Kick-off: carton cell for contract packers

Three contract packers have asked us for the same thing. Small sealed packs reach them on belts and are put into cartons by hand, and they can't staff the job. They want a top-load cell that forms cartons from flat blanks, fills them and glues them shut. We expect to build six a year.

Packs measure 36 x 80 x 16 mm and weigh 30 g. They arrive at the front on two lanes, 44 mm between centres, 872 mm above the floor. Cartons are 254 x 180 x 60 mm with a hinged lid and hold 16 packs. They leave at a height of 751 mm. The rate is four full cartons a minute, with at least half an hour between refills of blanks. Heavier products will follow, so every lifting motion must carry 3 kg besides its tooling.

The halls are small. Everything, conveyors included and guard doors open, must fit in 5.5 x 5.5 m under a 2.6 m ceiling. It has to come in through a doorway 2.4 m wide and high, and the floor takes 3 t. The sites have 480 V three-phase, of which we may use 15 kW, and air at 6 bar.

Operators clear jams at the front several times a shift and need quick access there. Safety distances follow ISO 13855. After a stop, no raised load may fall. The packers' own fitters do the servicing with hand tools.

Aim for a works cost below $260,000 a cell. We are a special-machine shop that cuts, welds and machines. Six cells a year won't pay for moulds, press dies or casting patterns, and two fitters with a crane do the final assembly.

The designer's answer:

**Fifteen seconds a carton**

Four cartons a minute leaves 15 s each. Sixteen packs make four rows of four, two rows side by side and two deep, so the loader has 3.75 s a row. Forming and closing each get the full 15 s. These jobs must overlap, so each has its own station.

**Folding a nine-metre line**

End to end, the infeed (2.9 m), pack collator (3.1 m), carton transport (2.4 m) and outfeed (1.1 m) make 9.5 m. The hall gives 5.5 m. I bring the infeeds in from the front, run the collators across the cell and put the carton transport parallel to them, 500 mm behind the long collator.

A floor cabinet would take space beside the cell, so the electrics hang between the front posts. The top is at 2.27 m, or 2.34 m with the cover raised.

One frame of 3.82 x 2.38 m would leave 10 mm a side in the doorway. Two welded bays, 2.17 and 1.66 m wide, pass easily and are tied together by four plates. Hollow steel keeps the mass down: posts are 180 x 120 x 6 mm and the arm beams 160 x 80 x 6 mm. With 500 N at the middle of its 1.8 m span, such a beam sags FL³/48EI = 0.1 mm.

**Filling pockets while others are emptied**

With a single pocket chain, the infeed would have to wait during every pick. I use two chains side by side in each collator, each with its own servo and its own train of pockets at 50.8 mm pitch. One train fills while the other stands under the arm. On each shaft one sprocket is keyed and the other idles.

A loaded long chain weighs about 6.5 kg. Accelerating it at 10 m/s² takes 65 N x 0.105 m = 7 N m, against 22 N m rated.

The second lane fills a short collator. A transfer arm lifts eight packs at a time from there into empty pockets of the long one. At 32 packs a minute that is four strokes.

Packs drop 66 mm from belt to pocket. A hold-down keeps them level, and a chute catches the tail.

**Three lifts that need only two axes**

The conveyors already index along the cell, so each lift moves only up and across. Six-axis robots would add four axes that do nothing, three times over. Crossed linear slides would carry open rails and belts above the cartons. I choose hanging two-link arms, 480 mm a link, with bought strain-wave drives of 178 N m rated and 433 N m peak.

At the working stations the elbow reaches 0.47 m forward and the wrist 0.33 m. With 22 kg of links and drive taken at the elbow, and 12 kg of head, tool and product at the wrist, the shoulder holds (22 x 0.47 + 12 x 0.33) x 9.81 = 140 N m. The remaining 293 N m turns about 14 kg m², the geared rotor included, at 21 rad/s². That is 15 m/s² at a wrist 0.73 m away; with the elbow's help I allow the tool 18 m/s². The elbow holds at most (9 x 0.24 + 12 x 0.48) x 9.81 = 78 N m, but takes the same drive so that one spare serves all six joints.

The tool must stay level. Three 400 W wrist servos would raise the connected load from 14.45 to 15.65 kW, over the limit. Two levelling links on each arm do it without power. Their cost is a forbidden range near the dead points, which the controller enforces.

**Square cartons from a loose blank**

Suction cups hold the blank against a 250 x 176 mm mandrel, 1 mm smaller a side than the carton's inside. It plunges through a die whose bent horns and ploughs raise tabs and walls in turn. Rigid pads would jam or press unevenly as board thickness varies, so sprung buttons press the glued corners.

Lugs on the transport leave 3.4 mm of play along the carton. The magazine pins hold 200 blanks.

At the closer a rotary air actuator folds the lid, then a 25 mm cylinder presses with 0.6 N/mm² x 491 mm² = 295 N. A flared pan wipes the flaps down. Air suits these two-position moves and adds next to nothing to the electrical load.

**Shapes that six cells a year can pay for**

Side plates, portals and brackets are laser-cut. Guide rails, conveyor spacers and belt beds are sawn bar, and shafts and driven rollers are turned. Only parts with real depth, such as upper arms and forearms, are milled from plate. This asks for flat outlines, straight bars and holes from few sides.

Rows of screws 2.5 m long gather position error. In those along the long collator's side plates, M5 screws get 6.5 mm holes and M4 screws 5.5 mm, which costs less than milling slots in long bars. Arm seats are faced after welding.

Drives, gearboxes, chains, valves, glue equipment and safety devices are catalogue goods.

**Power, hoses and stopping**

Twelve 750 W and two 400 W servos make 9.8 kW. The glue melter takes 3.0 kW, the vacuum pump 0.37, heated filters and guns 0.8, and the 24 V supply 0.48. The sum is 14.45 kW. Conveyor cables drop in two ladders, and signal cables reach the heads through cable chains on the levelling links.

Doors at the front would slow every jam, so light curtains guard the main bay. A trip brakes all axes, then applies the arm brakes and cuts the drives' power. A check valve holds the lid press when the air is vented.

**Building and servicing it**

The bays are tied and levelled first, then rails, decks and pedestals go in. The chain conveyors are built on the bench and lowered onto their pedestals; the carton transport brings die and closer with it. The outfeed follows, then the arms are hung. After them come magazine, infeeds, cabinet, screen and guards.

Dowels are pressed into the arm links before these meet a drive, so no pressing force passes through a reducer bearing. The wrist pin is 2 mm shorter than the 146 mm stack that it clamps. By general tolerances the stack can come out 1.1 mm short and the pin 0.5 mm long, so with 0.5 mm of end room the washer could meet the pin before it clamps. The arms can't move along the cell, so die and magazine pins are set to the mandrel in slots. The closer is set to the lugs in the same way. Blanks and glue are refilled from the rear with the cell stopped.

**Check against the brief**

- Rate: to be tested. The loader has 3.75 s a row.
- Refills: met, 200 / 4 = 50 minutes against 30.
- 3 kg lift: the joints meet it at the working stations. At the outermost pose that the controller allows, the shoulder needs about 183 N m, just above its continuous rating, so the arm must not dwell there. Eight cups hold 88 N, and lifting 3 kg at 18 m/s² needs 83 N. Sideways, only friction holds it. Heavy products must move more gently, and grip is to be tested. For such products the controller must keep the twofold reserve usual for suction cups: it lifts 3 kg at no more than 88 / (2 x 3) - 9.81 = 4.9 m/s², and moves it sideways at less, which costs time on each row.
- Space: met, 5.0 x 4.6 m with doors open and 2.34 m high with the cabinet cover raised, within 5.5 x 5.5 x 2.6 m.
- Doorway: met. The larger bay is 2.17 m wide and 2.08 m high, the doorway 2.4 m each way.
- Mass: met by estimate, 2.2 t of 3 t.
- Lane and outfeed heights: met, 872 and 751 mm. So is the lane spacing, 2 x 22 = 44 mm.
- Power: to be tested. The ratings add up to 14.45 kW, but losses in motors and drives come on top and could use up the margin if everything ran at full load at once. The draw over a cycle has to be worked out first. Air: met, press and folder are rated at 6 bar.
- ISO 13855: missed at the front. 1600 mm/s x 0.3 s is 480 mm, the curtain's response time and resolution add to that, and the standard accepts no less than 500 mm here. The curtain stands 0.41 to 0.50 m from the collator, and the transfer arm's elbow comes nearer still. The transfer arm's speed is safely limited there, but before release the front curtain has to be moved further forward, with its flanks and the gap from its top back to the cabinet closed, and nobody able to stand unseen behind it. How far is to be worked out from its response time, its resolution and the elbow's foremost point. The rear curtain and the doors aren't shown to comply: their distances to moving parts need the same sum, and a door that is too close needs a lock.
- No falling loads: met for the press, by a check valve. For the arms it isn't shown: at the outermost pose a shoulder brake must hold 183 / 100 = 1.8 N m at the motor, and the maker's figure is still missing. The vented lid folder is to be tested; if it sinks, it needs a check valve too. A power cut also stops the vacuum pump, and packs in the grippers would then drop. So each arm's hose has its own check valve at the pump, and the head valves stay on vacuum without current. The shortest hose, 6 m with a 10 mm bore, stores 0.47 l; how long this holds 3 kg is to be tested.
- Jam access: met in the main bay, whose front has no door to open. The loader's bay has only a narrow front door, so access there is to be tested.
- Hand-tool service: to be tested with the packers' fitters. Most joints are screwed, but bearings are pressed or bonded in.
- Cost: not costed. The parts list has to be priced against $260,000 before release. Two-axis arms, passive levelling, one arm drive for six joints and parts without tooling serve it.
- Assembly by two fitters with a crane: not shown. The conveyors must pass under the frame's top beams, and how they are slung is to be worked out.

One weak spot remains. Below about 0.6 m/s a pack may stay on the chute, by estimate. The belts run at 0.8 m/s but pass below that at every stop, so the chute's slope has to be worked out again.

The changes to the front curtain aren't in the model yet: it still has the curtain too close, with its flanks and top gap open and room to stand unseen behind it.

design.py (build123d, millimetres) builds the pieces and their assembly, and ends with product, the parts list, where each made piece names the folder of its shop programs. Its other words: bodies: what moves as one, the first standing still; joins: how the copies of a body hold; joints: a tree, each at 0 in the pose drawn; stops: copies that meet at the end of a range; loops: pins that close a linkage; couples: gears, screws, belts and cables; cables: drawn only; order: each copy with the way it comes from, and how far; show: about six seconds of the product at work; yearly: how many are made in a year; spec: the ratings, loads, sizes and flows of such a product; drives: what moves each axis; tools: tool points with their payload. Part 1 of 6:

FILE: design.py
"""Top-load carton forming, loading and closing cell.

Two infeeds fill two twin-chain collators. The left arm merges rows from the short collator into empty pockets of the long one,
the middle arm forms cartons, the right arm loads them, and the closer shuts them ahead of the outfeed.
"""
import math
from collections import defaultdict
from contextlib import contextmanager

from build123d import *


UP, DOWN, LEFT, RIGHT, FRONT, REAR = (0, 0, 1), (0, 0, -1), (-1, 0, 0), (1, 0, 0), (0, -1, 0), (0, 1, 0)
ORIGIN = [(0, 0, 0)]
CLEAR = {3: 3.4, 4: 4.5, 5: 5.5, 6: 6.6, 8: 9, 10: 11}  # clearance holes, ISO 273
COARSE = {5: 5.8, 6: 7}  # ISO 273 coarse, for long rows of screws
ROW_CLEAR = {4: 5.5, 5: 6.5}  # wider still, for the rows along the long collator
PITCH = {3: 0.5, 4: 0.7, 5: 0.8, 6: 1, 8: 1.25, 10: 1.5, 12: 1.75, 16: 2, 24: 3}
G18_D, G18_PITCH = 9.73, 0.907  # G1/8 ports
KEY_W, KEY_H, KEY_L, KEYWAY_SHAFT, KEYWAY_HUB = 8, 7, 25, 4, 3.3  # DIN 6885 A
LEAD_IN = 0.5  # chamfer at seats, spigots and shaft ends
SEAT = {6004: 41.98, 6201: 31.98, 6205: 51.98, 6900: 22.02, 61814: 89.97}  # bearing seats in aluminium: N7, but H7 for the bonded 6900
WASHER_T, CLINCH_HOLE, TERMINAL_T = 1.6, {4: 5.4, 6: 8.7}, 1
SHIM_T = 1.5  # at each end of what goes between two welded side frames


def both(v, middle=0):
    return middle - v, middle + v


def grid(xs, ys, zs):
    """Every point with these coordinates."""
    many = lambda v: v if isinstance(v, (list, tuple)) else [v]
    return [(x, y, z) for x in many(xs) for y in many(ys) for z in many(zs)]


def ring(d, count, z, x=0, start=0):
    """Points on a bolt circle."""
    return [(x + d / 2 * math.cos(a), d / 2 * math.sin(a), z) for a in (math.radians(start + 360 * k / count) for k in range(count))]


def shifted(points, x=0, y=0, z=0):
    return [(a + x, b + y, c + z) for a, b, c in points]


# Frame: two welded bays
POST_W, POST_D, POST_WALL, POST_R = 180, 120, 6, 12
POST_Z, FRAME_TOP, CAP_T = 115, 2000, 6
POST_X, INWARD = (-2075, -90, 90, 1565), (1, -1, 1, -1)
DEPTH = 2380
POST_Y = (POST_D / 2, DEPTH - POST_D / 2)
FACE_X = [x + s * POST_W / 2 for x, s in zip(POST_X, INWARD)]  # the posts' faces toward their bay
MAIN_BAY, SIDE_BAY, SIDE_L = FACE_X[1] - FACE_X[0], FACE_X[3] - FACE_X[2], DEPTH - 2 * POST_D
MAIN_X, SIDE_X, MID_Y = (FACE_X[0] + FACE_X[1]) / 2, (FACE_X[2] + FACE_X[3]) / 2, DEPTH / 2
BRACKET_Z, BRACKET_PAIR = (270, 1480, 1720), 20  # pairs of M6 holes in every post
PLATE_W, PLATE_H, PLATE_T, PLATE_Z = 90, 290, 3, 1250
PLATE_SCREWS = grid(both(35), 0, both(135))
BUTTON_Z, BUTTON_HOLE = (95, 12, -46, -102), 22.3  # IEC 60947-5-1 cut-outs
FOOT_D, FOOT_H, FOOT_PLATE_Z, FOOT_PLATE_T = 175, 32, 140, 25
BEAM_W, BEAM_H = 120, 180
BEAM_Z, BEAM_UNDER = FRAME_TOP - BEAM_H / 2, FRAME_TOP - BEAM_H
BEAM_X = [x - s * BEAM_W / 2 for x, s in zip(FACE_X, INWARD)]
RAIL_W, RAIL_H, RAIL_WALL, RAIL_R, RAIL_Z = 100, 60, 6, 12, 175
RAIL_X, RAIL_TOP = [x - s * RAIL_W / 2 for x, s in zip(FACE_X, INWARD)], RAIL_Z + RAIL_H / 2
GUARD_RAIL_Z, KICK_PLATE_X, KICK_PLATE_T = 370, -2070, 3
POST_SCREWS = grid(-POST_W / 2, -32, (1832, 1924))
TIE_Y, TIE_PAIR, TIE_T = 530, 30, 8  # ties between the bays
BASE_RAIL_W, BASE_RAIL_Y, END_PLATE_T, END_PLATE_SCREW = 80, (440, MID_Y, DEPTH - 440), 8, 58
HEADER_Y, REAR_HEADER_Z = 290, 1740
ARM_BEAM_W, ARM_BEAM_H, BEAM_CAP_T, SLEEVE_D = 160, 80, 3, 20
ARM_PAD, ARM_PAD_T = (105, 265, -74, 74), 10  # each arm's seat, faced after welding
ROOF_TOP = FRAME_TOP - ARM_PAD_T
WIRE_HOLE_Y, WIRE_HOLE_Z, WIRE_HOLE_D = 75, 1902, 25
RECEIVER_X, RECEIVER_SCREW_X = (45, 79), 32  # behind the left post
SIDE_PANEL_Y, SIDE_PANEL_SCREW, SIDE_PANEL_TOP = 495, 400, 1860
SPLIT_Y, DOOR_PLAY, ACTUATOR_IN, LAMP_Y, LAMP_SCREW = 1300, 3, 42, 970, 235
SWITCH_Y = both(DOOR_PLAY + ACTUATOR_IN, SPLIT_Y)  # one switch for each end door
DECK_T = 12
DECK_TOP = RAIL_TOP + DECK_T
DECKS = {"Left deck": (-1450, -1040, 400, 1980), "Right deck": (600, 1030, 400, 1330), "Rear deck": (-1000, -330, 1150, 1980)}
DECK_SCREW_IN = 25
PED_W, PED_D, PED_TOP, PED_BASE_T, PED_HEAD_T = 90, 50, 745, 15, 10
PED_HEAD, PED_SCREW_X, PED_SCREW_Z = (-80, 80, 603, 768), 62, (620, 725)
PED_FACE_SCREWS = grid(both(24), -PED_D / 2, (560, 725))
PED_BASE_SCREWS = grid(both(68), both(38, -PED_HEAD_T - PED_D / 2), 0)

# Collators and carton transport: double-pitch conveyor chain 208B
CHAIN_P, TEETH, ROLLER_D, TOOTH_W, CHAIN_H, PAD_L, LUG_PAD_L, PAD_H = 25.4, 26, 7.9, 7.2, 12, 20, 16, 12
CHAIN_R = CHAIN_P / 2 / math.sin(math.pi / TEETH)
POCKET_PITCH, CARTON_PITCH = 2 * CHAIN_P, 14 * CHAIN_P
COLLATOR_X, COLLATOR_Y, COLLATOR_Z, CARTON_X, CARTON_Y, CARTON_Z = -1775, (615, 885), 682, -860, 1115, 630
SIDE_R, SIDE_T, ROD_BAR, WEAR_T, WEAR_END = 113, 10, 25, 10, 125
WEAR_TOP = CHAIN_R - CHAIN_H / 2
SPACER_Z = WEAR_TOP - WEAR_T - ROD_BAR / 2
LINES = {  # left shaft, pitches between the shafts, half the inner width, half the chains' gauge, spacers, guide rail (from, to, screws)
    "Long": ((COLLATOR_X, COLLATOR_Y[0], COLLATOR_Z), 114, 55, 25, (140, 820, 1330, 1850, 2400, 2755), (185, 2885, 4)),
    "Short": ((COLLATOR_X, COLLATOR_Y[1], COLLATOR_Z), 37, 55, 25, (140, 800), (185, 930, 2)),
    "Carton": ((CARTON_X, CARTON_Y, CARTON_Z), 85, 95, 55, (140, 800, 1450, 2019), (370, 2150, 3))}
CHAIN_DRIVES = {"Long": ((REAR, -33), (REAR, 180)), "Short": ((REAR, -33), (FRONT, 180)), "Carton": (None, (REAR, 180))}  # side and slant, left and right
TRAINS = {  # the links that carry a finger or lug, counted from the top of the left sprocket; front and rear chain
    "Long": (range(10, 62, 2), range(175, 227, 2)),
    "Short": (range(10, 36, 2), range(56, 82, 2)),
    "Carton": (range(1, 196, 14), range(12, 196, 14))}
TRAIN_X, DIE_X = COLLATOR_X + 10.5 * CHAIN_P + 4, CARTON_X + 7 * CHAIN_P
CLOSER_X = DIE_X + 5 * CARTON_PITCH
MOUNT_SCREWS, MOUNT_HALF, TAKE_UP, BLOCK_T = grid(both(40), both(48), 0), (66, 60), 28, 20
TAKE_UP_END = {"Long": 1, "Short": 1, "Carton": 0}  # this shaft is drawn outward on both sides; the other stays where it is
DRAW_LUG, DRAW_LUG_SCREWS, DRAW_SCREW_Y, DRAW_SCREW_Z, DRAW_DEEP = (-98, -82, -42, 42), grid(-90, both(14), 0), both(33), -5, 36  # the take-up's draw screws
HUB_D, HUB_L, HUB_SCREW_Z, KEY_Z, STUB_L = 56, 24, 14, 10.5, 62
JOURNAL_R = 25.012 / 2  # 25 m5, in a 6205
FINGER, BLADE_T, BLADE_H, FOOT_Z = (48, 80, 10), 5, 30, 9
LUG, LUG_LEAD, LUG_LEAD_ANGLE = (22, 24, 30), 5, 30  # the pocket is 3.4 longer than the carton, and 13.4 at its mouth
GUIDE_H, STRIP_T, GUIDE_BRACKET_X, GUIDE_BRACKET_Z = 35, 4, (235, 755, 2850), (78, 100, 135)
GUIDE_HOLE = {"Long": ROW_CLEAR[5], "Short": CLEAR[5]}
LANE_HALF, CARTON_LANE_HALF = 42, 91  # between the guides
PACK_STOP_X, FUNNEL_X, FUNNEL_SCREW_X = 40, 160, 173  # the rear guide stops the arriving pack, the funnel lines it up
FLOOR_T, FLOOR_X, TOP_SCREW_Z = 20, (20, 2282), 102
LEDGE_W, LEDGE_T, CARTON_GUIDE_H = 30, 6, 25  # the ledges carry the carton's long walls
LID_POST_X, LID_POST_W, LID_POST_SCREW_Z, LID_GUIDE_Z, LID_GUIDE_T = (-300, 300, 880), 30, (700, 730), 900, 6
CARTON_FLOOR = CARTON_Z + WEAR_TOP + FLOOR_T
PLATE_Y = {line: both(half + SIDE_T, at[1]) for line, (at, _, half, *_) in LINES.items()}  # the side plates' outer faces
TABLE_HALF, TABLE_MIDDLE = 200, 1700
PEDESTALS = [(-1140, PLATE_Y["Long"][0], 0), (850, PLATE_Y["Long"][0], 0), (-1260, PLATE_Y["Short"][1], 180), (830, PLATE_Y["Carton"][0], 0), (740, PLATE_Y["Carton"][1], 180),
             (-450, PLATE_Y["Carton"][1], 180), (DIE_X - TABLE_HALF, TABLE_MIDDLE, -90), (DIE_X + TABLE_HALF, TABLE_MIDDLE, 90)]
ROW_SCREW_X = [216 + 115 * k for k in range(23)]

# Infeeds
INFEED_X, INFEED_TOP, BELT_T, LANE_X, LANE_W, INFEED_HALF = -1674, 872, 2, 22, 40, 46
TAIL_Y, TAIL_D, HEAD_Y, HEAD_D = -2020, 44, (520, 788), 30  # head rollers of the right and the left lane
TAIL_Z, HEAD_ROLLER_Z = INFEED_TOP - BELT_T - TAIL_D / 2, INFEED_TOP - BELT_T - HEAD_D / 2
INFEED_OUT, TAIL_SLOT, AXLE_HEAD = INFEED_HALF + SIDE_T, (28, 7.5), (1, 3)  # each lane has its own axle and take-up slot
AXLE_END = INFEED_HALF - 3  # a thick washer bridges the slot
CHUTE, CHUTE_W, CHUTE_SCREWS = (19, 53, 803, 820, 858), 43, ((28, 835), (36, 814))  # y from its head roller, and z
HOLD_Y, HOLD_W, HOLD_T, HOLD_SCREW_Y, INFEED_SIDE_TOP = (-50, 25), 40, 3, (-30, 15), 889  # 1 over the packs
SHOE_AT, SHOE_D = (HEAD_Y[0] + CHUTE_SCREWS[0][0], CHUTE_SCREWS[0][1]), 20  # it lifts the left belt's return run over the long collator
SEGMENT, SEGMENT_Y, SEGMENT_Z, SEGMENT_SCREW = (17, 34, 150), 124, 850, (11, 840)  # short light curtains on the infeed's flanks
BED_Y, BED_T, BED_SCREW_Y = (-1990, 495), 20, (-1800, -1200, -500, 60, 460)
SADDLE_Y, SADDLE_H, BASE_TOP, BASE_BOTTOM, BASE_SHEET = (-1400, -100), 30, 745, 110, 3
BASE_BOX, BASE_FLOOR_T = (-200, 82, -1520, 0), 16
BASE_TIE_X, HOSE_WAY, BASE_EARTH, GROMMET_D = -60, (-140, 0, 165), (30, 0, 260), 50  # at the rear end
INFEED_STOP_AT, STOP_PLATE, STOP_SCREWS = (BASE_BOX[0], -1100, 700), 70, grid(both(27), both(27), 0)  # on the base's left side
BASE_FEET = grid((-150, 32), (-1440, -80), 0)
BRIDGE_Y, BRIDGE_TOP, BRIDGE_BAR, BRIDGE_X, BRIDGE_SCREW_Z, LEVER_X = (-1900, -980, -230, 715), 965, 35, (-108, 73), (850, 875), 22
EYE_SCREWS = grid(both(8, -48), 0, 947)
NOSE_BAR_AT = (-2036, 812)
PULLEY_TEETH, PULLEY_OD, PULLEY_CENTRES, SERVO_Z = 24, 37.05, 290, 755  # HTD 5M, belt 700 long
SERVO_Y = HEAD_Y[0] - math.sqrt(PULLEY_CENTRES ** 2 - (HEAD_ROLLER_Z - SERVO_Z) ** 2)
MOTOR_PLATE_X, MOTOR_PLATE_T, MOTOR_SPACERS, GEARHEAD_PCD = 90, 8, [(215, 832), (300, 836), (400, 858)], 70
STUB, STUB_FLAT, ROLLER_DRIVE_SCREW = 30, 4, 36
PUMP_WAY, PUMP_BOLTS = (80, -55, 0), grid(both(32, 5), -20, both(32))  # the hoses pass into the base
PUMP_AT, PUMP_SCREWS, PUMP_PORTS = (-280, -1030, 555), grid(80, both(45, 90), both(95)), [(75, u + PUMP_WAY[1], v) for u, v, _ in ring(20, 3, 0)]
# Outfeed
OUTFEED_X, OUTFEED_D, OUTFEED_TOP, OUTFEED_HALF, OUTFEED_Z = (1460, 2430), 46, 751, 105, (660, 750)  # the belt runs 1.6 above the carton floor
OUTFEED_AXIS_Z = OUTFEED_TOP - BELT_T - OUTFEED_D / 2
OUTFEED_EAR_X, OUTFEED_EAR_Z, OUTFEED_BED_X, OUTFEED_BED_SCREWS, OUTFEED_GUIDE = 1386, (625, 675), (1495, 2395), (1560, 1960, 2360), (1420, 2460)
OUTFEED_GUIDE_SCREWS = (1500, 1700, 2320)
TUNNEL_X, TUNNEL_H, TUNNEL_T = 1620, 45, 6  # clear guard over the belt
TIE_BAR, TIE_BAR_X, STAND_D, STAND_FOOT = 30, (1635, 2385), 30, 70
LEG_AT, LEG_D, LEG_TOP, LEG_FOOT_T, LEG_ARM = (1590, 620), 25, 700, 12, (40, 25)

# Carton, magazine, die, glue system and closer
CARTON, BOARD_T, TUCK, LID_FLAP, CORNER_TAB, STACK_H = (254, 180, 60), 1, 30, 32, 25, 100
PACK = (36, 80, 16)
DIE_HALF, DIE_TOP, DIE_T, DIE_SCREW_X, PLOUGH_X, PLOUGH_SCREW_Y, PLOUGH_T = 170, 824, 3, 140, 139, (-134, -114), 12
DIE_SPRING_T, DIE_FINGER_W, DIE_FINGER_TOP, DIE_BUTTON = 0.8, 50, 812, (24, 6)  # each finger gives 1.8 and presses with 17 N
DIE_BUTTONS = grid(both(114), 0, 794)  # over the glue on the corner tabs
DIE_SET, CLOSER_SET, SET_SLOT_W = 10, 20, 7.5  # slots along the line: the die is set to the mandrel, the closer to the lugs
HORN_W, HORN_H, HORN_LIP, HORN_IN = 60, 36, 14, 10
TABLE_TOP, TABLE_Y, TABLE_T, BLANK_Y, REST_Y = 790, (1295, 2170), 4, 1640, 2110
BUNDLES, STACK_PIN_L = 2, 220  # 200 blanks between the pins
TAB_GUN_AT = (177, 1335)  # under the path of the corner tabs
REST_SCREWS = grid(both(70), REST_Y + 35, 0)
MAST_X, MAST_HALF, MAST_TOP, MAST_SCREW_X, FILTER_PITCH, FILTER_Z = -735, 78, 1110, 50, 44, 1090
GUN_SCREWS = grid(both(10), 0, 0)
MELTER_AT, MELTER_SCREWS, MELTER_PORTS, MELTER_CORD_X = (-1245, 1650, 0), grid(both(165), both(170), 0), (-90, -30, 30), 110
AIR_UNIT_AT, VALVE_BANK_AT, AIR_SCREWS = (-500, 1945, 0), (-680, 1860, 0), grid(both(100), 0, 0)
PORTAL_X, PORTAL_Z, PORTAL_SCREW_X = (-170, 170), (718, 1140), 90
WINDOW_X, WINDOW_TOP, TUCK_SILL, FOLDER_SILL = (-140, 140), 1110, 765, 820  # the lid's tuck swings out through the front window
CLOSER_ROOF_T, CLOSER_ROOF_SCREW_X, LID_GUN_AT, GUN_OFF, NOZZLE_PITCH = 12, (-155, 155), (-188, 1004), 90, 60
PRESS_Y, PRESS_Z, PRESS_STROKE, PRESS_T, PAN_T, PRESS_ROD_X, PRESS_ROD_L = -45, 1010, 200, 10, 2, 100, 400
PAN_PLAY, PAN_DEEP, PAN_BACK, FLARE, FLARE_ANGLE = 4, 28, 44, 12, 30
LEAF_T, LEAF_W, LEAF_L, LEAF_BITE, LEAF_TIP, LEAF_X = 0.5, 14, 25, 1.7, 8, (-80, 0, 80)  # each leaf presses a flap with 9 N
PRESS_STACK = PRESS_T + LEAF_T + PAN_T
CYLINDER_SCREWS, CYLINDER_PORTS, PORT_Y, CHECK_VALVE_L = grid(both(26), 0, 0), (20, PRESS_STROKE + 53), 19, 40
FOLDER_AT, FOLDER_TIP, FOLDER_X, FOLDER_SCREWS = (145, 854), (-37, 100), -37, grid((-100, -60), 0, 802)

# Two-axis arms. Places along the joint axes are measured from the forearm's middle plane.
SHOULDER_Z, ARM_L, LINK_OFFSET = 1810, 480, 120
UPPER_PIN, LOWER_PIN = 140, 40  # directions of the levelling links' pins, from straight down toward the front
SHOULDER_RANGE, BEND_RANGE = (5, 85), (50, 125)  # the controller also keeps the tool clear of the stations, and the forearm within -110 and 25, off the lower link's dead points
TOOL_X, TOOL_DROP = 145, 333  # the cups' lips from the wrist
FOREARM_W, ELBOW_D, WRIST_D, FOREARM_DEEP = 110, 84, 70, (70, 58)
POCKET, REBATE, REBATE_DEEP, COVER_T = (70, 420, 40), (46, 446, 50), 4.5, 2  # from, to, width
COVER_SCREW_X = (58, 434)
KNUCKLE_X, CHEEK_T, LINK_X, LINK_T, LINK_EYE, LINK_BEARING_X = 58, 15, 80, 15, 46, 83.5
UPPER_ARM_X, UPPER_ARM_T, UPPER_HUB, UPPER_DEEP = 108, 60, 138, 92
BASE_X, BASE_T, ROOF_T, BASE_W = 174, 20, 20, 240
ROOF_SCREWS, ROOF_DOWELS, BASE_SCREW_Y = grid((125, 245), both(55), 0), grid((125, 245), 0, 0), (-90, 0, 90)
REDUCER_PILOT, REDUCER_FLANGE, REDUCER_PCD, REDUCER_NOSE, OUTPUT_D, OUTPUT_PCD, FLANGE_T = 113, 138, 125, 62, 80, 55, 10  # size 32 unit
FLANGE_SCREWS, OUTPUT_SCREWS = ring(REDUCER_PCD, 12, 0, start=15), ring(OUTPUT_PCD, 8, 0, start=22.5)
FLANGE_DOWEL, OUTPUT_DOWEL, DOWEL_IN = grid(-REDUCER_PCD / 2, 0, 0), grid(OUTPUT_PCD / 2, 0, 0), 8  # they clock each drive, so its encoder's zero holds
PIVOT_L, LONG_PIVOT_L = 20, 90  # shanks, 0.5 short of the stacks that they clamp
CLIP_X, CLIP_H, CLIP_SCREWS = ARM_L / 2, 26, grid(0, both(32), 0)
CARRIER, CARRIER_X, CARRIER_W, CARRIER_H, CARRIER_SCREW = (190, 440), 104, 64, 30, (210, 420)
HEAD_Z, HEAD_T, HEAD_PLATE, CHEEK_SCREW_Y = -120, 12, (-76, 284, -112, 38), (-40, 20)
TOOL_SCREWS, TOOL_DOWELS = grid(both(25), both(14), 0), grid(both(45), 0, 0)  # tool mount: four M6, two 6 mm dowels
DOWEL_SEAT, DOWEL_PLAY = 5.98, 6.05  # reamed: tight in one piece, free in the other
DIAMOND = (2.2, 3.8)  # half diagonals of a relieved dowel's free end, which leave two 1 mm lands
VALVE_AT, FILTER_AT = (22, -86), (242, -50)
HEAD_UNIT_SCREWS = grid(both(20), 0, 0)
CHANNEL_W, CHANNEL_H, CHANNEL_T, ROD_L, ROD_D, ROD_X = 60, 45, 5, 140, 16, 108
PICK_T, PICK_PLATE, PLUNGER, GASKET_T, GASKET_GAP = 8, (244, 76), (250, 176), 1, 0.8
MANDREL_H, MANDREL_WALL, MANDREL_PAIR = 45, 12, 50
MANDREL_X, MANDREL_Y = ((v - MANDREL_WALL) / 2 for v in PLUNGER)
MANDREL_SCREWS = grid(both(MANDREL_X), both(MANDREL_PAIR), 0) + grid(both(MANDREL_PAIR), both(MANDREL_Y), 0)
MANIFOLD, GALLERY, MANIFOLD_SCREWS = (196, 68, 26), (168, 42, 18), grid(both(91), both(22), 0) + grid(0, both(27.5), 0)
CUP_H, CUP_Y = 21, 14

# Cabinet
CABINET_Y, CABINET_Z, CABINET_T, CABINET_END_T, CABINET_LIP, COVER_Y = (33, 280), (1632, 2258), 2, 4, 25, -30
CABINET_HALF = MAIN_BAY / 2 - SHIM_T - CABINET_END_T
CABINET_SCREW_Y, CABINET_SCREW_Z, FAN_AT, FAN_SCREW = (150, 250), 1960, (160, 2125), 52.5
LATCH_X, LATCH_Z, COVER_HINGE_X, COVER_HINGE_HOLE = 772, 1684, (-600, 600), 27
GLAND_X, GLAND_Z = (-820, -470, 100, 680, 810), 1680
BACK_PANEL, STANDOFF_L, STANDOFFS = (-850, 850, 1725, 2235), 15, grid((-820, -410, 0, 410, 820), 0, (1738, 2222))
BACK_PANEL_T = 5
BACK_PANEL_Y = CABINET_Y[1] - STANDOFF_L - BACK_PANEL_T
SHELL_EARTH, COVER_EARTH = (480, 120), (480, -2)
STRUT_FOOT, STRUT_TOP, STRUT_LUG_T, STRUT_PIN_L = (POST_Y[0], BRACKET_Z[2] + BRACKET_PAIR), (42, 2116), 12, 16  # shut, the gas springs point 3 behind the hinge and don't open the cover
STRUT_STROKE = 170
STRUT_L, STRUT_OFF = math.dist(STRUT_FOOT, STRUT_TOP), CABINET_T + STRUT_LUG_T
STRUT_Z = STRUT_OFF + STRUT_PIN_L / 2
GEAR = {  # on the back panel: width, height, depth and places
    "Servo drive": (80, 230, 190, [(100 * k - 720, 2075) for k in range(7)]),
    "Line filter": (70, 200, 130, [(-10, 2075)]),
    "Contactor": (56, 100, 110, [(70, 2075), (135, 2075)]),
    "Breaker row": (540, 90, 75, [(460, 2075)]),
    "Main fuses": (90, 130, 110, [(790, 2075)]),
    "Motion controller": (260, 120, 130, [(-620, 1830)]),
    "Safety controller": (130, 110, 115, [(-340, 1830)]),
    "Network switch": (50, 120, 100, [(-180, 1830)]),
    "Power supply": (90, 125, 125, [(-30, 1830)]),
    "Terminal row": (520, 60, 50, [(450, 1830)])}
# Screen and its arm
TUBE_D, SOCKET_D, SOCKET_L, SWIVEL_H, ARM_REACH = 48, 62, 85, 62, 445
SWIVEL_SCREWS, VESA = grid(both(42), both(36), 0), grid(both(50), 0, both(50))  # VESA 100, M4
SCREEN, SCREEN_Z, SCREEN_BACK = (600, 45, 316), 1472, -36
# Guards
BAR_X, BAR_Y, BAR_BELOW, BAR_L, LONG_BAR_L, RAISED_BAR = (14, 84), (-36, 24), 70, 1355, 1575, 232
BRACKET_L, BRACKET_T, BRACKET_PANEL_X = 165, 6, 145
WINDOWS = {"along x": (BAR_X[1] - 3, BAR_X[1], -18, 6), "rear": (62, 78, BAR_Y[1] - 3, BAR_Y[1]), "front": (62, 78, BAR_Y[0], BAR_Y[0] + 3)}
GUARD_T, GUARD_Z, HINGE_Y, HINGE_HOLE, HINGE_RISE, DOOR_GAP = 10, (210, 1812), 125, 65, 8, 9
DOOR_HOLE = 30
HINGE_Z = (BRACKET_Z[0], BRACKET_Z[2])
FRONT_SPLIT, HANGER_X, HANGER_Z, STAY_Z, HEADER_SCREW_Y = 1125, 1075, 1765, 255, 253
DOOR_SWITCH_X, ACTUATOR, ACTUATOR_Z, ARMATURE_Z = FRONT_SPLIT + ACTUATOR_IN, (60, 36, 12), 1790, 235
HANDLE_PITCH, HANDLE_Z, END_HANDLE_Z, HANDLE_IN = 180, 1045, 1110, 40
FRONT_DOOR_W, END_DOOR_W = FACE_X[3] - HINGE_RISE - FRONT_SPLIT, (SPLIT_Y - HINGE_Y - DOOR_PLAY, DEPTH - HINGE_Y - SPLIT_Y - DOOR_PLAY)
OUTFEED_NOTCH, DOOR_TONGUE = (985, 650, 850), (1245, 656, 844)  # y, then from and to in z
WIREWAY, WIREWAY_SCREWS, WIREWAY_HOLE_X = 60, grid((-438, -164, 110, 384), 0, 63), (-490, 450)
WIREWAY_END_SCREWS = [(0, -95, -40), (0, -95, 68), (0, -15, 68)]

# Cable ways. Fixed runs drop in two ladders; the ties that hold them there and to the frame are left undrawn
SOCKETS = {"Arm drive": ((0, 58, 80), REAR), "Chain drive": ((371, -68, -60), FRONT), "Infeed drive": ((0, -72, 244), FRONT), "Roller drive": ((0, -49, 153), FRONT)}
LANE_Y, LANE_PITCH, LEFT_DROP_X, MIDDLE_DROP_X, LOW_Z, HIGH_Z, OVER_Z = 370, 13, -2024, 112, 275, 1787, (2040, 2115)
UNDER_Z = 170  # below the light curtains' lowest beam
LADDER_Y, LADDER_W, LADDER_FLANGE, LADDER_T, LADDER_OFF, RUNG_PITCH = 405, 230, 25, 2, 12, 150
LOOM_Y, PLUG_AT, AIR_PLUG_AT = 45, (-1950, 2520, 42), (-330, 2450, 11)

# Sizes that follow from several groups
STACK_PINS = grid(both(CARTON[0] / 2 + ROD_D / 2 + 0.5), both(CARTON[1] / 2 + CORNER_TAB + ROD_D / 2 + 0.5, BLANK_Y), 0)
ARMS = {  # forearm plane, shoulder y, wrist y and z as drawn
    "transfer": (TRAIN_X + 6 * POCKET_PITCH - TOOL_X, 870, COLLATOR_Y[1], 1222),
    "former": (DIE_X - TOOL_X, 1270, CARTON_Y, 1305),
    "loader": (DIE_X + 4 * CARTON_PITCH - TOOL_X, 940, COLLATOR_Y[0], 1270)}
CUPS = grid([POCKET_PITCH * (k - 1.5) for k in range(4)], both(CUP_Y), 0)
GEARMOTORS = {  # ratio, rated and peak N m, degrees a second, a point of the rotor's axis, its direction
    "Arm drive": (100, 178, 433, 180, (0, 0, 0), UP),
    "Chain drive": (10, 22, 50, 1800, (0, 0, -60), RIGHT),
    "Infeed drive": (5, 11, 33, 3600, (0, 0, 0), UP),
    "Roller drive": (5, 6, 18, 3600, (0, 0, 0), UP)}


# Features
def facing(way, point=(0, 0, 0), x=None):
    """A place whose z axis points along way."""
    return Plane(point, x_dir=x or (REAR if abs(way[0]) > 0.9 else RIGHT), z_dir=way).location


def at_x(x):
    return Plane.YZ.offset(x)


def at_y(y):
    return Plane.XZ.offset(-y)


def at_z(z):
    return Plane.XY.offset(z)


def block(x0, x1, y0, y1, z0, z1, mode=Mode.ADD):
    with Locations(((x0 + x1) / 2, (y0 + y1) / 2, (z0 + z1) / 2)):
        Box(abs(x1 - x0), abs(y1 - y0), abs(z1 - z0), mode=mode)


def boss(way, points, d, length, mode=Mode.ADD):
    """Round bosses that rise from the points along way."""
    with Locations(*[facing(way, p) for p in points]):
        Cylinder(d / 2, length, align=(Align.CENTER, Align.CENTER, Align.MIN), mode=mode)


def drill(way, points, d, depth):
    """Holes into the face that looks along way. Tapped holes have the thread's major diameter."""
    with Locations(*[facing(way, p) for p in points]):
        Cylinder(d / 2, depth, align=(Align.CENTER, Align.CENTER, Align.MAX), mode=Mode.SUBTRACT)


def countersink(way, points, d, mouth):
    with Locations(*[facing(way, p) for p in points]):
        Cone(d / 2, mouth / 2, (mouth - d) / 2, align=(Align.CENTER, Align.CENTER, Align.MAX), mode=Mode.SUBTRACT)


def sink(way, points, m, depth):
    """Holes for countersunk screws, ISO 10642."""
    drill(way, points, CLEAR[m], depth)
    countersink(way, points, CLEAR[m], 2.24 * m)


def seat(way, points, d, depth):
    """Bored seats with their lead-in."""
    drill(way, points, d, depth)
    countersink(way, points, d, d + 2 * LEAD_IN)


def slab(plane, sketch, thick, mode=Mode.ADD):
    extrude(plane * sketch, amount=thick, dir=plane.z_dir, mode=mode)


def outline(*corners):
    """A sketch through corners (u, v) or (u, v, radius)."""
    with BuildSketch() as s:
        Polygon(*[c[:2] for c in corners], align=None)
        for u, v, radius in (c for c in corners if len(c) > 2):
            fillet(s.vertices().sort_by_distance((u, v, 0))[0], radius)
    return s.sketch


def panel(u0, u1, v0, v1, radius):
    return outline((u0, v0, radius), (u1, v0, radius), (u1, v1, radius), (u0, v1, radius))


def spin(*corners):
    """Revolves a half section (radius, z) about z."""
    revolve(Plane.XZ * outline(*corners), Axis.Z)


def hollow_section(w, h, wall, radius):
    with BuildSketch() as s:
        RectangleRounded(w, h, radius)
        RectangleRounded(w - 2 * wall, h - 2 * wall, radius - wall, mode=Mode.SUBTRACT)
    return s.sketch


def bent_section(thick, radius, *corners):
    """The section of a bent sheet whose outer face runs through corners; the metal lies to the left."""
    points = [Vector(*c) for c in corners]
    ways = [(b - a).normalized() for a, b in zip(points, points[1:])]
    normals = [Vector(-w.Y, w.X) for w in ways]
    right, left = [corners[0]], [tuple(points[0] + normals[0] * thick)[:2]]
    for p, a, b, m, n in zip(points[1:], ways, ways[1:], normals, normals[1:]):
        q, turns_left = p + (m + n) * (thick / (1 + m.dot(n))), a.cross(b).Z > 0
        right.append((p.X, p.Y, radius + thick * turns_left))
        left.append((q.X, q.Y, radius + thick * (not turns_left)))
    return outline(*right, corners[-1], tuple(points[-1] + normals[-1] * thick)[:2], *left[::-1])


def slots(plane, points, length, width, thick):
    """Slots along the plane's x at points (u, v)."""
    with BuildSketch() as s:
        with Locations(*points):
            SlotOverall(length, width)
    slab(plane, s.sketch, thick, Mode.SUBTRACT)


def soften(part, axis, radius):
    """Rounds the edges of a plain case that run along axis."""
    fillet(part.edges().filter_by(axis), radius)


# Frame
def make_post(cable_side=None):
    with BuildPart() as p:
        slab(at_z(POST_Z), hollow_section(POST_W, POST_D, POST_WALL, POST_R), FRAME_TOP - CAP_T - POST_Z)
        drill(FRONT, shifted(PLATE_SCREWS, y=-POST_D / 2, z=PLATE_Z), 5, POST_WALL)
        drill(FRONT, grid(0, -POST_D / 2, [PLATE_Z + z for z in BUTTON_Z]), 32, POST_WALL)
        pairs = [z for middle in BRACKET_Z for z in both(BRACKET_PAIR, middle)]
        drill(LEFT, grid(-POST_W / 2, 0, pairs), 6, POST_WALL)
        drill(RIGHT, grid(POST_W / 2, 0, pairs), 6, POST_WALL)
        drill(REAR, grid(0, POST_D / 2, [z + RAISED_BAR for z in pairs[:4]]), 6, POST_WALL)
        if cable_side:
            drill(cable_side, grid(cable_side[0] * POST_W / 2, WIRE_HOLE_Y - POST_Y[0], WIRE_HOLE_Z), WIRE_HOLE_D, POST_WALL)
        else:
            drill(LEFT, POST_SCREWS, 6, POST_WALL)
        if cable_side == RIGHT:
            drill(REAR, grid(RECEIVER_SCREW_X, POST_D / 2, BRACKET_Z[:2]), 6, POST_WALL)
    return p.part


def make_left_post():
    return make_post(RIGHT)


def make_right_post():
    return make_post(LEFT)


def make_post_cap(arm=False):
    with BuildPart() as p:
        with BuildSketch():
            RectangleRounded(POST_W, POST_D, POST_R)
        extrude(amount=CAP_T)
        if arm:
            drill(DOWN, ORIGIN, 36, CAP_T)
            drill(DOWN, SWIVEL_SCREWS, 6, CAP_T)
    return p.part


def make_swivel_cap():
    return make_post_cap(arm=True)


def make_foot_plate():
    with BuildPart() as p:
        with BuildSketch():
            RectangleRounded(POST_W - 2 * POST_WALL, POST_D - 2 * POST_WALL, POST_R - POST_WALL)
        extrude(amount=FOOT_PLATE_T)
        drill(DOWN, ORIGIN, 24, FOOT_PLATE_T)
    return p.part


def make_foot_disc():
    with BuildPart() as p:
        spin((0, 0), (FOOT_D / 2, 0, 2), (FOOT_D / 2, FOOT_H - 6, 10), (25, FOOT_H), (0, FOOT_H))
    return p.part


def make_foot_stud():
    with BuildPart() as p:
        boss(UP, grid(0, 0, FOOT_H), 24, 160)
        for side in (-1, 1):  # spanner flats
            block(side * 9.5, side * 13, -13, 13, FOOT_H + 6, FOOT_H + 26, Mode.SUBTRACT)
    return p.part


def make_foot_nut(m=24):  # ISO 4035
    flats, high = 1.5 * m, m / 2
    with BuildPart() as p:
        spin((m / 2, 0), (flats / 2, 0), (0.58 * flats, 0.093 * m), (0.58 * flats, high - 0.093 * m), (flats / 2, high), (m / 2, high))
        with BuildSketch():
            RegularPolygon(flats / 2, 6, major_radius=False)
        extrude(amount=high, mode=Mode.INTERSECT)
    return p.part


def switch_screws():
    return [y for middle in SWITCH_Y for y in both(BRACKET_PAIR, middle)]


def make_side_beam():
    """Its +x face looks into the bay."""
    with BuildPart() as p:
        slab(at_y(SIDE_L / 2), hollow_section(BEAM_W, BEAM_H, POST_WALL, POST_R), SIDE_L)
        drill(UP, grid(0, [y for m in both(TIE_Y) for y in both(TIE_PAIR, m)], BEAM_H / 2), 6, POST_WALL)
        drill(RIGHT, grid(BEAM_W / 2, [s * (MID_Y - y) for s in (-1, 1) for y in CABINET_SCREW_Y], CABINET_SCREW_Z - BEAM_Z), 6, POST_WALL)
        drill(LEFT, grid(-BEAM_W / 2, [y for m in both(SIDE_PANEL_Y) for y in both(SIDE_PANEL_SCREW, m)], SIDE_PANEL_TOP - BEAM_Z), 6, POST_WALL)
        drill(DOWN, grid(0, [MID_Y - y for y in (*switch_screws(), *both(LAMP_SCREW, LAMP_Y))], -BEAM_H / 2), 6, POST_WALL)
        drill(RIGHT, [(BEAM_W / 2, MID_Y - HEADER_Y + BEAM_W / 2 - y, WIRE_HOLE_Z + z - BEAM_Z) for _, y, z in WIREWAY_END_SCREWS], 5, POST_WALL)
    return p.part


def make_side_rail():
    with BuildPart() as p:
        slab(at_y(SIDE_L / 2), hollow_section(RAIL_W, RAIL_H, RAIL_WALL, RAIL_R), SIDE_L)
        drill(UP, grid(0, [y for m in both(TIE_Y) for y in both(TIE_PAIR, m)], RAIL_H / 2), 6, RAIL_WALL)
        drill(UP, grid(RAIL_X[3] - BEAM_X[3], [MID_Y - y for y in switch_screws()], RAIL_H / 2), 6, RAIL_WALL)
        drill(RIGHT, grid(RAIL_W / 2, [y for m in BASE_RAIL_Y for y in both(END_PLATE_SCREW, m - MID_Y)], 0), 6, RAIL_WALL)
    return p.part


def make_guard_rail():
    with BuildPart() as p:
        slab(at_y(SIDE_L / 2), hollow_section(RAIL_H, RAIL_H, RAIL_WALL, RAIL_R), SIDE_L)
        drill(LEFT, grid(-RAIL_H / 2, [y for m in both(SIDE_PANEL_Y) for y in both(SIDE_PANEL_SCREW, m)], 0), 6, RAIL_WALL)
    return p.part


def make_kick_plate():  # it closes the slot under the guard rail
    with BuildPart() as p:
        block(0, KICK_PLATE_T, *both(SIDE_L / 2), RAIL_TOP, GUARD_RAIL_Z - RAIL_H / 2)
    return p.part


def make_cable_ladder():
    """A channel that opens toward +x; cable ties pass round its rungs."""
    half, high = LADDER_W / 2, BEAM_UNDER - RAIL_TOP
    with BuildPart() as p:
        slab(at_z(0), bent_section(LADDER_T, LADDER_T, (LADDER_FLANGE, half), (0, half), (0, -half), (LADDER_FLANGE, -half)), high)
        for z in range(70, int(high) - RUNG_PITCH, RUNG_PITCH):
            slab(at_x(0), panel(*both(half - 15), z, z + RUNG_PITCH - 25, 6), LADDER_T, Mode.SUBTRACT)
    return p.part


def make_main_header():
    with BuildPart() as p:
        slab(at_x(-MAIN_BAY / 2), hollow_section(BEAM_W, BEAM_H, POST_WALL, POST_R), MAIN_BAY)
        drill(DOWN, grid(0, 0, -BEAM_H / 2), 8.5, POST_WALL)  # vent
    return p.part


def make_side_header():
    with BuildPart() as p:
        slab(at_x(-SIDE_BAY / 2), hollow_section(BEAM_W, BEAM_H, POST_WALL, POST_R), SIDE_BAY)
        drill(FRONT, shifted(WIREWAY_SCREWS, y=-BEAM_W / 2, z=WIRE_HOLE_Z - BEAM_Z), 5, POST_WALL)
        drill(DOWN, grid([x - SIDE_X for m in (HANGER_X, DOOR_SWITCH_X) for x in both(BRACKET_PAIR, m)], HEADER_SCREW_Y - HEADER_Y, -BEAM_H / 2), 6, POST_WALL)
    return p.part


def make_arm_beam(length, arms):
    with BuildPart() as p:
        slab(at_x(-length / 2 - BEAM_W), hollow_section(ARM_BEAM_W, ARM_BEAM_H, POST_WALL, POST_R), length + 2 * BEAM_W)
        for x in arms:
            drill(DOWN, shifted(ROOF_SCREWS, x=x, z=-ARM_BEAM_H / 2), SLEEVE_D, ARM_BEAM_H)
        drill(DOWN, grid(100 - length / 2, 0, -ARM_BEAM_H / 2), 8.5, POST_WALL)  # vent
    return p.part


def make_beam_sleeve():
    """It takes the arm's screw through the hollow beam."""
    with BuildPart() as p:
        boss(UP, ORIGIN, SLEEVE_D, ARM_BEAM_H)
        drill(DOWN, ORIGIN, SLEEVE_D - 8, ARM_BEAM_H)
    return p.part


def make_arm_pad(rough=0):
    """rough: what is left on its seat until it has been welded."""
    with BuildPart() as p:
        slab(at_z(-rough), panel(*ARM_PAD, 6), ARM_PAD_T + rough)
        drill(UP, shifted(ROOF_SCREWS, z=ARM_PAD_T), SLEEVE_D - 8, ARM_PAD_T + rough)
        if not rough:
            drill(DOWN, ROOF_DOWELS, DOWEL_PLAY, ARM_PAD_T)
    return p.part


def make_beam_cap():
    with BuildPart() as p:
        with BuildSketch():
            RectangleRounded(ARM_BEAM_W, ARM_BEAM_H, POST_R)
        extrude(amount=BEAM_CAP_T)
    return p.part


def make_main_arm_beam():
    return make_arm_beam(MAIN_BAY, [ARMS[name][0] - MAIN_X for name in ("transfer", "former")])


def make_side_arm_beam():
    return make_arm_beam(SIDE_BAY, [ARMS["loader"][0] - SIDE_X])


def make_tie_plate(span):
    with BuildPart() as p:
        with BuildSketch():
            RectangleRounded(span + 50, 2 * TIE_PAIR + 40, 8)
        extrude(amount=TIE_T)
        drill(DOWN, grid(both(span / 2), both(TIE_PAIR), 0), CLEAR[6], TIE_T)
    return p.part


def make_upper_tie():
    return make_tie_plate(BEAM_X[2] - BEAM_X[1])


def make_lower_tie():
    return make_tie_plate(RAIL_X[2] - RAIL_X[1])


def deck_screws(name):
    x0, x1, y0, y1 = DECKS[name]
    return grid((x0 + DECK_SCREW_IN, x1 - DECK_SCREW_IN), [y for y in BASE_RAIL_Y if y0 < y < y1], 0)


def make_base_rail(bay, middle, decks, tie=(), stay=()):
    half = bay / 2 - SHIM_T - END_PLATE_T
    with BuildPart() as p:
        slab(at_x(-half), hollow_section(BASE_RAIL_W, RAIL_H, RAIL_WALL, RAIL_R), 2 * half)
        drill(UP, grid([*sorted({x - middle for name in decks for x, _, _ in deck_screws(name)}), *stay], 0, RAIL_H / 2), 6, RAIL_WALL)
        if tie:
            drill(FRONT, grid(tie, -BASE_RAIL_W / 2, 0), 6, RAIL_WALL)
    return p.part


def make_main_base_rail():
    return make_base_rail(MAIN_BAY, MAIN_X, ("Left deck", "Rear deck"), both(END_PLATE_SCREW, INFEED_X + BASE_TIE_X - MAIN_X))


def make_side_base_rail():
    return make_base_rail(SIDE_BAY, SIDE_X, ("Right deck",), stay=both(BRACKET_PAIR, HANGER_X - SIDE_X))


def make_rail_end_plate():
    with BuildPart() as p:
        slab(at_x(0), panel(*both(END_PLATE_SCREW + 14), *both(RAIL_H / 2), 4), END_PLATE_T)
        drill(LEFT, grid(0, both(END_PLATE_SCREW), 0), CLEAR[6], END_PLATE_T)
    return p.part


def make_deck(name):
    """Drawn about its front left corner."""
    x0, x1, y0, y1 = DECKS[name]
    own = lambda points: shifted([q for q in points if x0 < q[0] < x1 and y0 < q[1] < y1], -x0, -y0)
    with BuildPart() as p:
        slab(at_z(0), panel(0, x1 - x0, 0, y1 - y0, 10), DECK_T)
        drill(DOWN, own(deck_screws(name)), CLEAR[6], DECK_T)
        drill(DOWN, own([tuple((Pos(x, y) * Rot(Z=turn) * Pos(*q)).position) for x, y, turn in PEDESTALS for q in PED_BASE_SCREWS]), 10, DECK_T)
        if services := own([*shifted(MELTER_SCREWS, *MELTER_AT), *shifted(AIR_SCREWS, *AIR_UNIT_AT), *shifted(AIR_SCREWS, *VALVE_BANK_AT)]):
            drill(DOWN, services, 6, DECK_T)
    return p.part


def make_left_deck():
    return make_deck("Left deck")


def make_right_deck():
    return make_deck("Right deck")


def make_rear_deck():
    return make_deck("Rear deck")


def make_pedestal_base():
    with BuildPart() as p:
        slab(at_z(0), panel(*both(86), *both(56, -PED_HEAD_T - PED_D / 2), 6), PED_BASE_T)
        drill(DOWN, PED_BASE_SCREWS, CLEAR[10], PED_BASE_T)
        drill(DOWN, grid(0, -PED_HEAD_T - PED_D / 2, 0), 16, PED_BASE_T)  # vent
    return p.part


def make_pedestal_tube():
    with BuildPart() as p:
        slab(at_z(0), hollow_section(PED_W, PED_D, 5, RAIL_R), PED_TOP - DECK_TOP - PED_BASE_T)
        drill(FRONT, shifted(PED_FACE_SCREWS, z=-DECK_TOP - PED_BASE_T), 6, 5)
    return p.part


def make_pedestal_cap():
    with BuildPart() as p:
        with BuildSketch():
            RectangleRounded(PED_W, PED_D, RAIL_R)
        extrude(amount=3)
    return p.part


def make_pedestal_head():
    with BuildPart() as p:
        slab(at_y(0), panel(*PED_HEAD, 4), PED_HEAD_T)
        drill(REAR, grid(both(PED_SCREW_X), 0, PED_SCREW_Z), CLEAR[8], PED_HEAD_T)
    return p.part

# Chain conveyors: drawn about the left shaft
def on_chain(line, link):
    """A place on the pitch line, so many links from the top of the left sprocket; z points outward."""
    run, half = LINES[line][1], TEETH // 2
    if link <= run:
        return Pos(link * CHAIN_P, 0, CHAIN_R)
    if link <= run + half:
        return Pos(run * CHAIN_P) * Rot(Y=(link - run) * 180 / half) * Pos(Z=CHAIN_R)
    if link <= 2 * run + half:
        return Pos((2 * run + half - link) * CHAIN_P) * Rot(Y=180) * Pos(Z=CHAIN_R)
    return Rot(Y=180 + (link - 2 * run - half) * 180 / half) * Pos(Z=CHAIN_R)


def mount_place(line, end, side):
    """Where a gearbox or bearing block sits on the side plate that looks to side; z points into the plate, x toward the other shaft."""
    _, run, half, *_ = LINES[line]
    drive = CHAIN_DRIVES[line][end]
    slant = math.radians(drive[1] if drive and drive[0] == side else 180 * end)
    return facing((0, -side[1], 0), (end * run * CHAIN_P, side[1] * (half + SIDE_T), 0), (math.cos(slant), 0, math.sin(slant)))


def guide_screws(line):
    start, end, count = LINES[line][5]
    return [start + 80 + k * (end - start - 160) / (count - 1) for k in range(count)]


def make_side_plate(line, side, tapped_m6=(), slotted_m6=(), tapped_m5=(), clear_m4=()):
    """It lies between y = -SIDE_T and 0. Further holes are given as (x, z) in the machine."""
    (x0, y0, z0), run, half, _, spacers, _ = LINES[line]
    long, own = run * CHAIN_P, lambda points: [(x - x0, 0, z - z0) for x, z in points]
    with BuildPart() as p:
        with BuildSketch(at_y(0)):
            with Locations((long / 2, 0)):
                SlotCenterToCenter(long, 2 * SIDE_R)
        extrude(amount=SIDE_T)
        drill(REAR, grid((0, long), 0, 0), 36, SIDE_T)
        slots(at_y(0), [(TAKE_UP_END[line] * long, 0)], 36 + TAKE_UP, 36, SIDE_T)
        drill(REAR, [(q[0], 0, q[2]) for q in (point_of(mount_place(line, TAKE_UP_END[line], side), s) for s in DRAW_LUG_SCREWS)], 6, SIDE_T)
        drill(REAR, [(q[0], 0, q[2]) for end in (0, 1) for q in (point_of(mount_place(line, end, side), s) for s in MOUNT_SCREWS)], 8, SIDE_T)
        drill(REAR, grid(spacers, 0, both(SPACER_Z)), CLEAR[8], SIDE_T)
        carried = [(u, z) for x, y, _ in PEDESTALS if y == y0 + side[1] * (half + SIDE_T) for u in both(PED_SCREW_X, x) for z in PED_SCREW_Z]
        for points, d in ((carried, 8), (tapped_m6, 6), (tapped_m5, 5), (clear_m4, ROW_CLEAR[4])):
            if points:
                drill(REAR, own(points), d, SIDE_T)
        if slotted_m6:
            slots(at_y(0), [(x, z) for x, _, z in own(slotted_m6)], SET_SLOT_W + DIE_SET, SET_SLOT_W, SIDE_T)
        drill(UP, grid(guide_screws(line) + [FUNNEL_SCREW_X] * (line != "Carton" and side == FRONT), -SIDE_T / 2, SIDE_R), 5, 21)
    return p.part


def make_long_front_plate():
    return make_side_plate("Long", FRONT, tapped_m5=[(COLLATOR_X + x, COLLATOR_Z + z) for x in GUIDE_BRACKET_X for z in GUIDE_BRACKET_Z[:2]],
                           clear_m4=[(COLLATOR_X + x, z) for x in ROW_SCREW_X for z in both(WEAR_TOP - WEAR_T / 2, COLLATOR_Z)])


def make_long_rear_plate():
    return make_side_plate("Long", REAR, [(x, COLLATOR_Z + TOP_SCREW_Z) for x in both(MAST_SCREW_X, MAST_X)])


def make_short_front_plate():
    return make_side_plate("Short", FRONT)


def make_short_rear_plate():
    return make_side_plate("Short", REAR)


def make_carton_front_plate(side=FRONT, posts=()):
    high = CARTON_Z + TOP_SCREW_Z
    tapped_m6 = [(x, high) for x in both(PORTAL_SCREW_X, CLOSER_X)] + [(OUTFEED_EAR_X, z) for z in OUTFEED_EAR_Z] + [(x, z) for x in posts for z in LID_POST_SCREW_Z]
    return make_side_plate("Carton", side, tapped_m6, [(x, high) for x in both(DIE_SCREW_X, DIE_X)])


def make_carton_rear_plate():
    return make_carton_front_plate(REAR, LID_POST_X)


def make_collator_spacer(half=LINES["Long"][2]):
    with BuildPart() as p:
        Box(ROD_BAR, 2 * half, ROD_BAR)
        drill(FRONT, grid(0, -half, 0), 8, 22)
        drill(REAR, grid(0, half, 0), 8, 22)
        drill(UP, grid(0, 0, ROD_BAR / 2), 5, ROD_BAR)
    return p.part


def make_carton_spacer():
    return make_collator_spacer(LINES["Carton"][2])


def make_wear_deck(line):
    _, run, half, gauge, spacers, _ = LINES[line]
    with BuildPart() as p:
        block(WEAR_END, run * CHAIN_P - WEAR_END, *both(half if line == "Long" else gauge + 15), -WEAR_T, 0)
        for way in (FRONT, REAR) * (line == "Long"):
            drill(way, grid(ROW_SCREW_X, way[1] * half, -WEAR_T / 2), 4, 16)
        if line == "Carton":
            drill(UP, grid(spacers, 0, 0), CLEAR[5], WEAR_T)
        else:
            sink(UP, grid(spacers, 0, 0), 5, WEAR_T)
    return p.part


def make_long_wear_deck():
    return make_wear_deck("Long")


def make_short_wear_deck():
    return make_wear_deck("Short")


def make_carton_wear_deck():
    return make_wear_deck("Carton")


def make_carton_floor():
    with BuildPart() as p:
        block(*FLOOR_X, -41, 41, -FLOOR_T, 0)
        sink(UP, grid(LINES["Carton"][4], 0, 0), 5, FLOOR_T)
    return p.part


def make_guide_rail(start, end, screw_x, inward=0, bracket_x=(), high=GUIDE_H, hole=CLEAR[5]):
    """It stands on a side plate, and overhangs it along y by inward."""
    with BuildPart() as p:
        block(start, end, min(inward, 0) - SIDE_T / 2, max(inward, 0) + SIDE_T / 2, 0, high)
        drill(UP, grid(screw_x, 0, high), hole, high)
        if bracket_x:
            drill(FRONT, grid(bracket_x, -SIDE_T / 2, GUIDE_BRACKET_Z[2] - SIDE_R - STRIP_T), 5, 12)
    return p.part


def make_long_front_guide(line="Long", brackets=GUIDE_BRACKET_X):
    return make_guide_rail(*LINES[line][5][:2], guide_screws(line), LINES[line][2] - LANE_HALF, brackets, hole=GUIDE_HOLE[line])


def make_long_rear_guide(line="Long"):
    return make_guide_rail(PACK_STOP_X, LINES[line][5][1], guide_screws(line), LANE_HALF - LINES[line][2], hole=GUIDE_HOLE[line])


def make_short_front_guide():
    return make_long_front_guide("Short", ())


def make_short_rear_guide():
    return make_long_rear_guide("Short")


def make_carton_guide():
    return make_guide_rail(*LINES["Carton"][5][:2], guide_screws("Carton"), LINES["Carton"][2] - CARTON_LANE_HALF, high=CARTON_GUIDE_H)


def make_carton_ledge():
    return make_guide_rail(*LINES["Carton"][5][:2], guide_screws("Carton"), LEDGE_W - SIDE_T, high=LEDGE_T)


def make_lid_post():
    low = LID_POST_SCREW_Z[0] - 12
    with BuildPart() as p:
        block(*both(LID_POST_W / 2), 0, SIDE_T, low, LID_GUIDE_Z)
        drill(FRONT, grid(0, 0, LID_POST_SCREW_Z), CLEAR[6], SIDE_T)
        drill(UP, grid(both(8), SIDE_T / 2, LID_GUIDE_Z), 5, 16)
    return p.part


def make_lid_guide():
    """It catches the open lid behind the die, and keeps it upright past the lid gun and up to the folder."""
    face, out = CARTON_LANE_HALF, LINES["Carton"][2] + SIDE_T
    start, neck, end, back = DIE_X + DIE_HALF + 30, CLOSER_X + PORTAL_X[0] - 10, CLOSER_X + FOLDER_X - 13, out + 2 * SIDE_T
    with BuildPart() as p:
        slab(at_z(0), outline((start, back - 6, 2), (start + 70, face, 40), (end, face, 2), (end, out - 2, 2), (neck, out - 2, 4), (neck, back, 2), (start, back, 2)), LID_GUIDE_T)
        drill(DOWN, grid([x for m in LID_POST_X for x in both(8, m)], out + SIDE_T / 2, 0), CLEAR[5], LID_GUIDE_T)
    return p.part


def make_pack_funnel():
    """It butts against the front guide."""
    _, _, half, _, _, (end, *_) = LINES["Long"]
    with BuildPart() as p:
        slab(at_z(0), outline((FUNNEL_X, -SIDE_T / 2), (end, -SIDE_T / 2), (end, SIDE_T / 2 + half - LANE_HALF), (FUNNEL_X, SIDE_T / 2)), GUIDE_H)
        drill(DOWN, grid(FUNNEL_SCREW_X, 0, 0), CLEAR[5], GUIDE_H)
    return p.part


def make_wear_strip():
    with BuildPart() as p:
        block(*LINES["Long"][5][:2], *both(SIDE_T / 2), 0, STRIP_T)
        drill(UP, grid(guide_screws("Long"), 0, STRIP_T), GUIDE_HOLE["Long"], STRIP_T)
    return p.part


def make_guide_bracket():
    with BuildPart() as p:
        slab(at_y(0), panel(-12, 12, GUIDE_BRACKET_Z[0] - 12, GUIDE_BRACKET_Z[2] + 20, 3), 6)
        drill(REAR, grid(0, 0, GUIDE_BRACKET_Z), CLEAR[5], 6)
    return p.part


def draw_screws(x=-MOUNT_HALF[0]):
    return grid(x, DRAW_SCREW_Y, DRAW_SCREW_Z)


def make_bearing_block():
    with BuildPart() as p:
        slab(at_z(-BLOCK_T), panel(*both(MOUNT_HALF[0]), *both(MOUNT_HALF[1]), 6), BLOCK_T)
        seat(UP, ORIGIN, SEAT[6205], 15)
        drill(UP, ORIGIN, 40, BLOCK_T)
        slots(at_z(-BLOCK_T), [q[:2] for q in MOUNT_SCREWS], CLEAR[8] + TAKE_UP, CLEAR[8], BLOCK_T)
        drill(LEFT, draw_screws(), 5, DRAW_DEEP)
    return p.part


def make_draw_lug():
    """Two screws through it draw a bearing block or gearbox outward, and keep the chain tight."""
    with BuildPart() as p:
        block(*DRAW_LUG, -BLOCK_T, 0)
        drill(UP, DRAW_LUG_SCREWS, CLEAR[6], BLOCK_T)
        drill(LEFT, draw_screws(DRAW_LUG[0]), CLEAR[5], DRAW_LUG[1] - DRAW_LUG[0])
    return p.part


def keyways(line, driven):
    """(radius, z) of a shaft's keys."""
    _, _, half, gauge, *_ = LINES[line]
    return [(15, z) for z in both(gauge + KEY_Z)] + [(12.5, -half - SIDE_T - STUB_L / 2)] * driven


def make_chain_shaft(line, driven):
    """Its gearbox end points to -z."""
    out, c = LINES[line][2] + SIDE_T, LEAD_IN
    shoulder, end, r = (-out - 2, -out - STUB_L, 12.49) if driven else (-out, -out - 15, JOURNAL_R)
    with BuildPart() as p:
        spin((0, end), (r - c, end), (r, end + c), (r, shoulder), (14.99 - c, shoulder), (14.99, shoulder + c), (14.99, out - c), (14.99 - c, out), (JOURNAL_R, out),
             (JOURNAL_R, out + 15 - c), (JOURNAL_R - c, out + 15), (0, out + 15))
        for radius, z in keyways(line, driven):
            slots(Plane(facing(RIGHT, (radius - KEYWAY_SHAFT, 0, z), UP)), [(0, 0)], KEY_L, KEY_W, KEY_H)
    return p.part


def make_collator_shaft():
    return make_chain_shaft("Long", True)


def make_carton_drive_shaft():
    return make_chain_shaft("Carton", True)


def make_carton_tail_shaft():
    return make_chain_shaft("Carton", False)


def sprocket_teeth():
    gap = ROLLER_D / 2 + 0.1
    with BuildSketch() as s:
        Circle(CHAIN_R + 4.5)
        with PolarLocations(CHAIN_R, TEETH, start_angle=90):
            Circle(gap, mode=Mode.SUBTRACT)
            Polygon((-gap / 2, -0.866 * gap), (6, -gap - 4), (6, gap + 4), (-gap / 2, 0.866 * gap), align=None, mode=Mode.SUBTRACT)
    return s.sketch


def make_sprocket():
    with BuildPart() as p:
        slab(at_z(-TOOTH_W / 2), sprocket_teeth(), TOOTH_W)
        boss(UP, ORIGIN, HUB_D, HUB_L)
        drill(UP, grid(0, 0, HUB_L), 30, HUB_L + TOOTH_W)
        block(0, 15 + KEYWAY_HUB, *both(KEY_W / 2), -TOOTH_W, HUB_L, Mode.SUBTRACT)
        drill(REAR, grid(0, HUB_D / 2, HUB_SCREW_Z), 6, HUB_D / 2)
    return p.part


def make_idler_sprocket():
    with BuildPart() as p:
        slab(at_z(-TOOTH_W / 2), sprocket_teeth(), TOOTH_W)
        boss(UP, ORIGIN, 70, 12)
        drill(UP, grid(0, 0, 12), 42.1, 12 + TOOTH_W)
        drill(UP, grid(0, 0, 8.05), 48.1, 8.1)
    return p.part
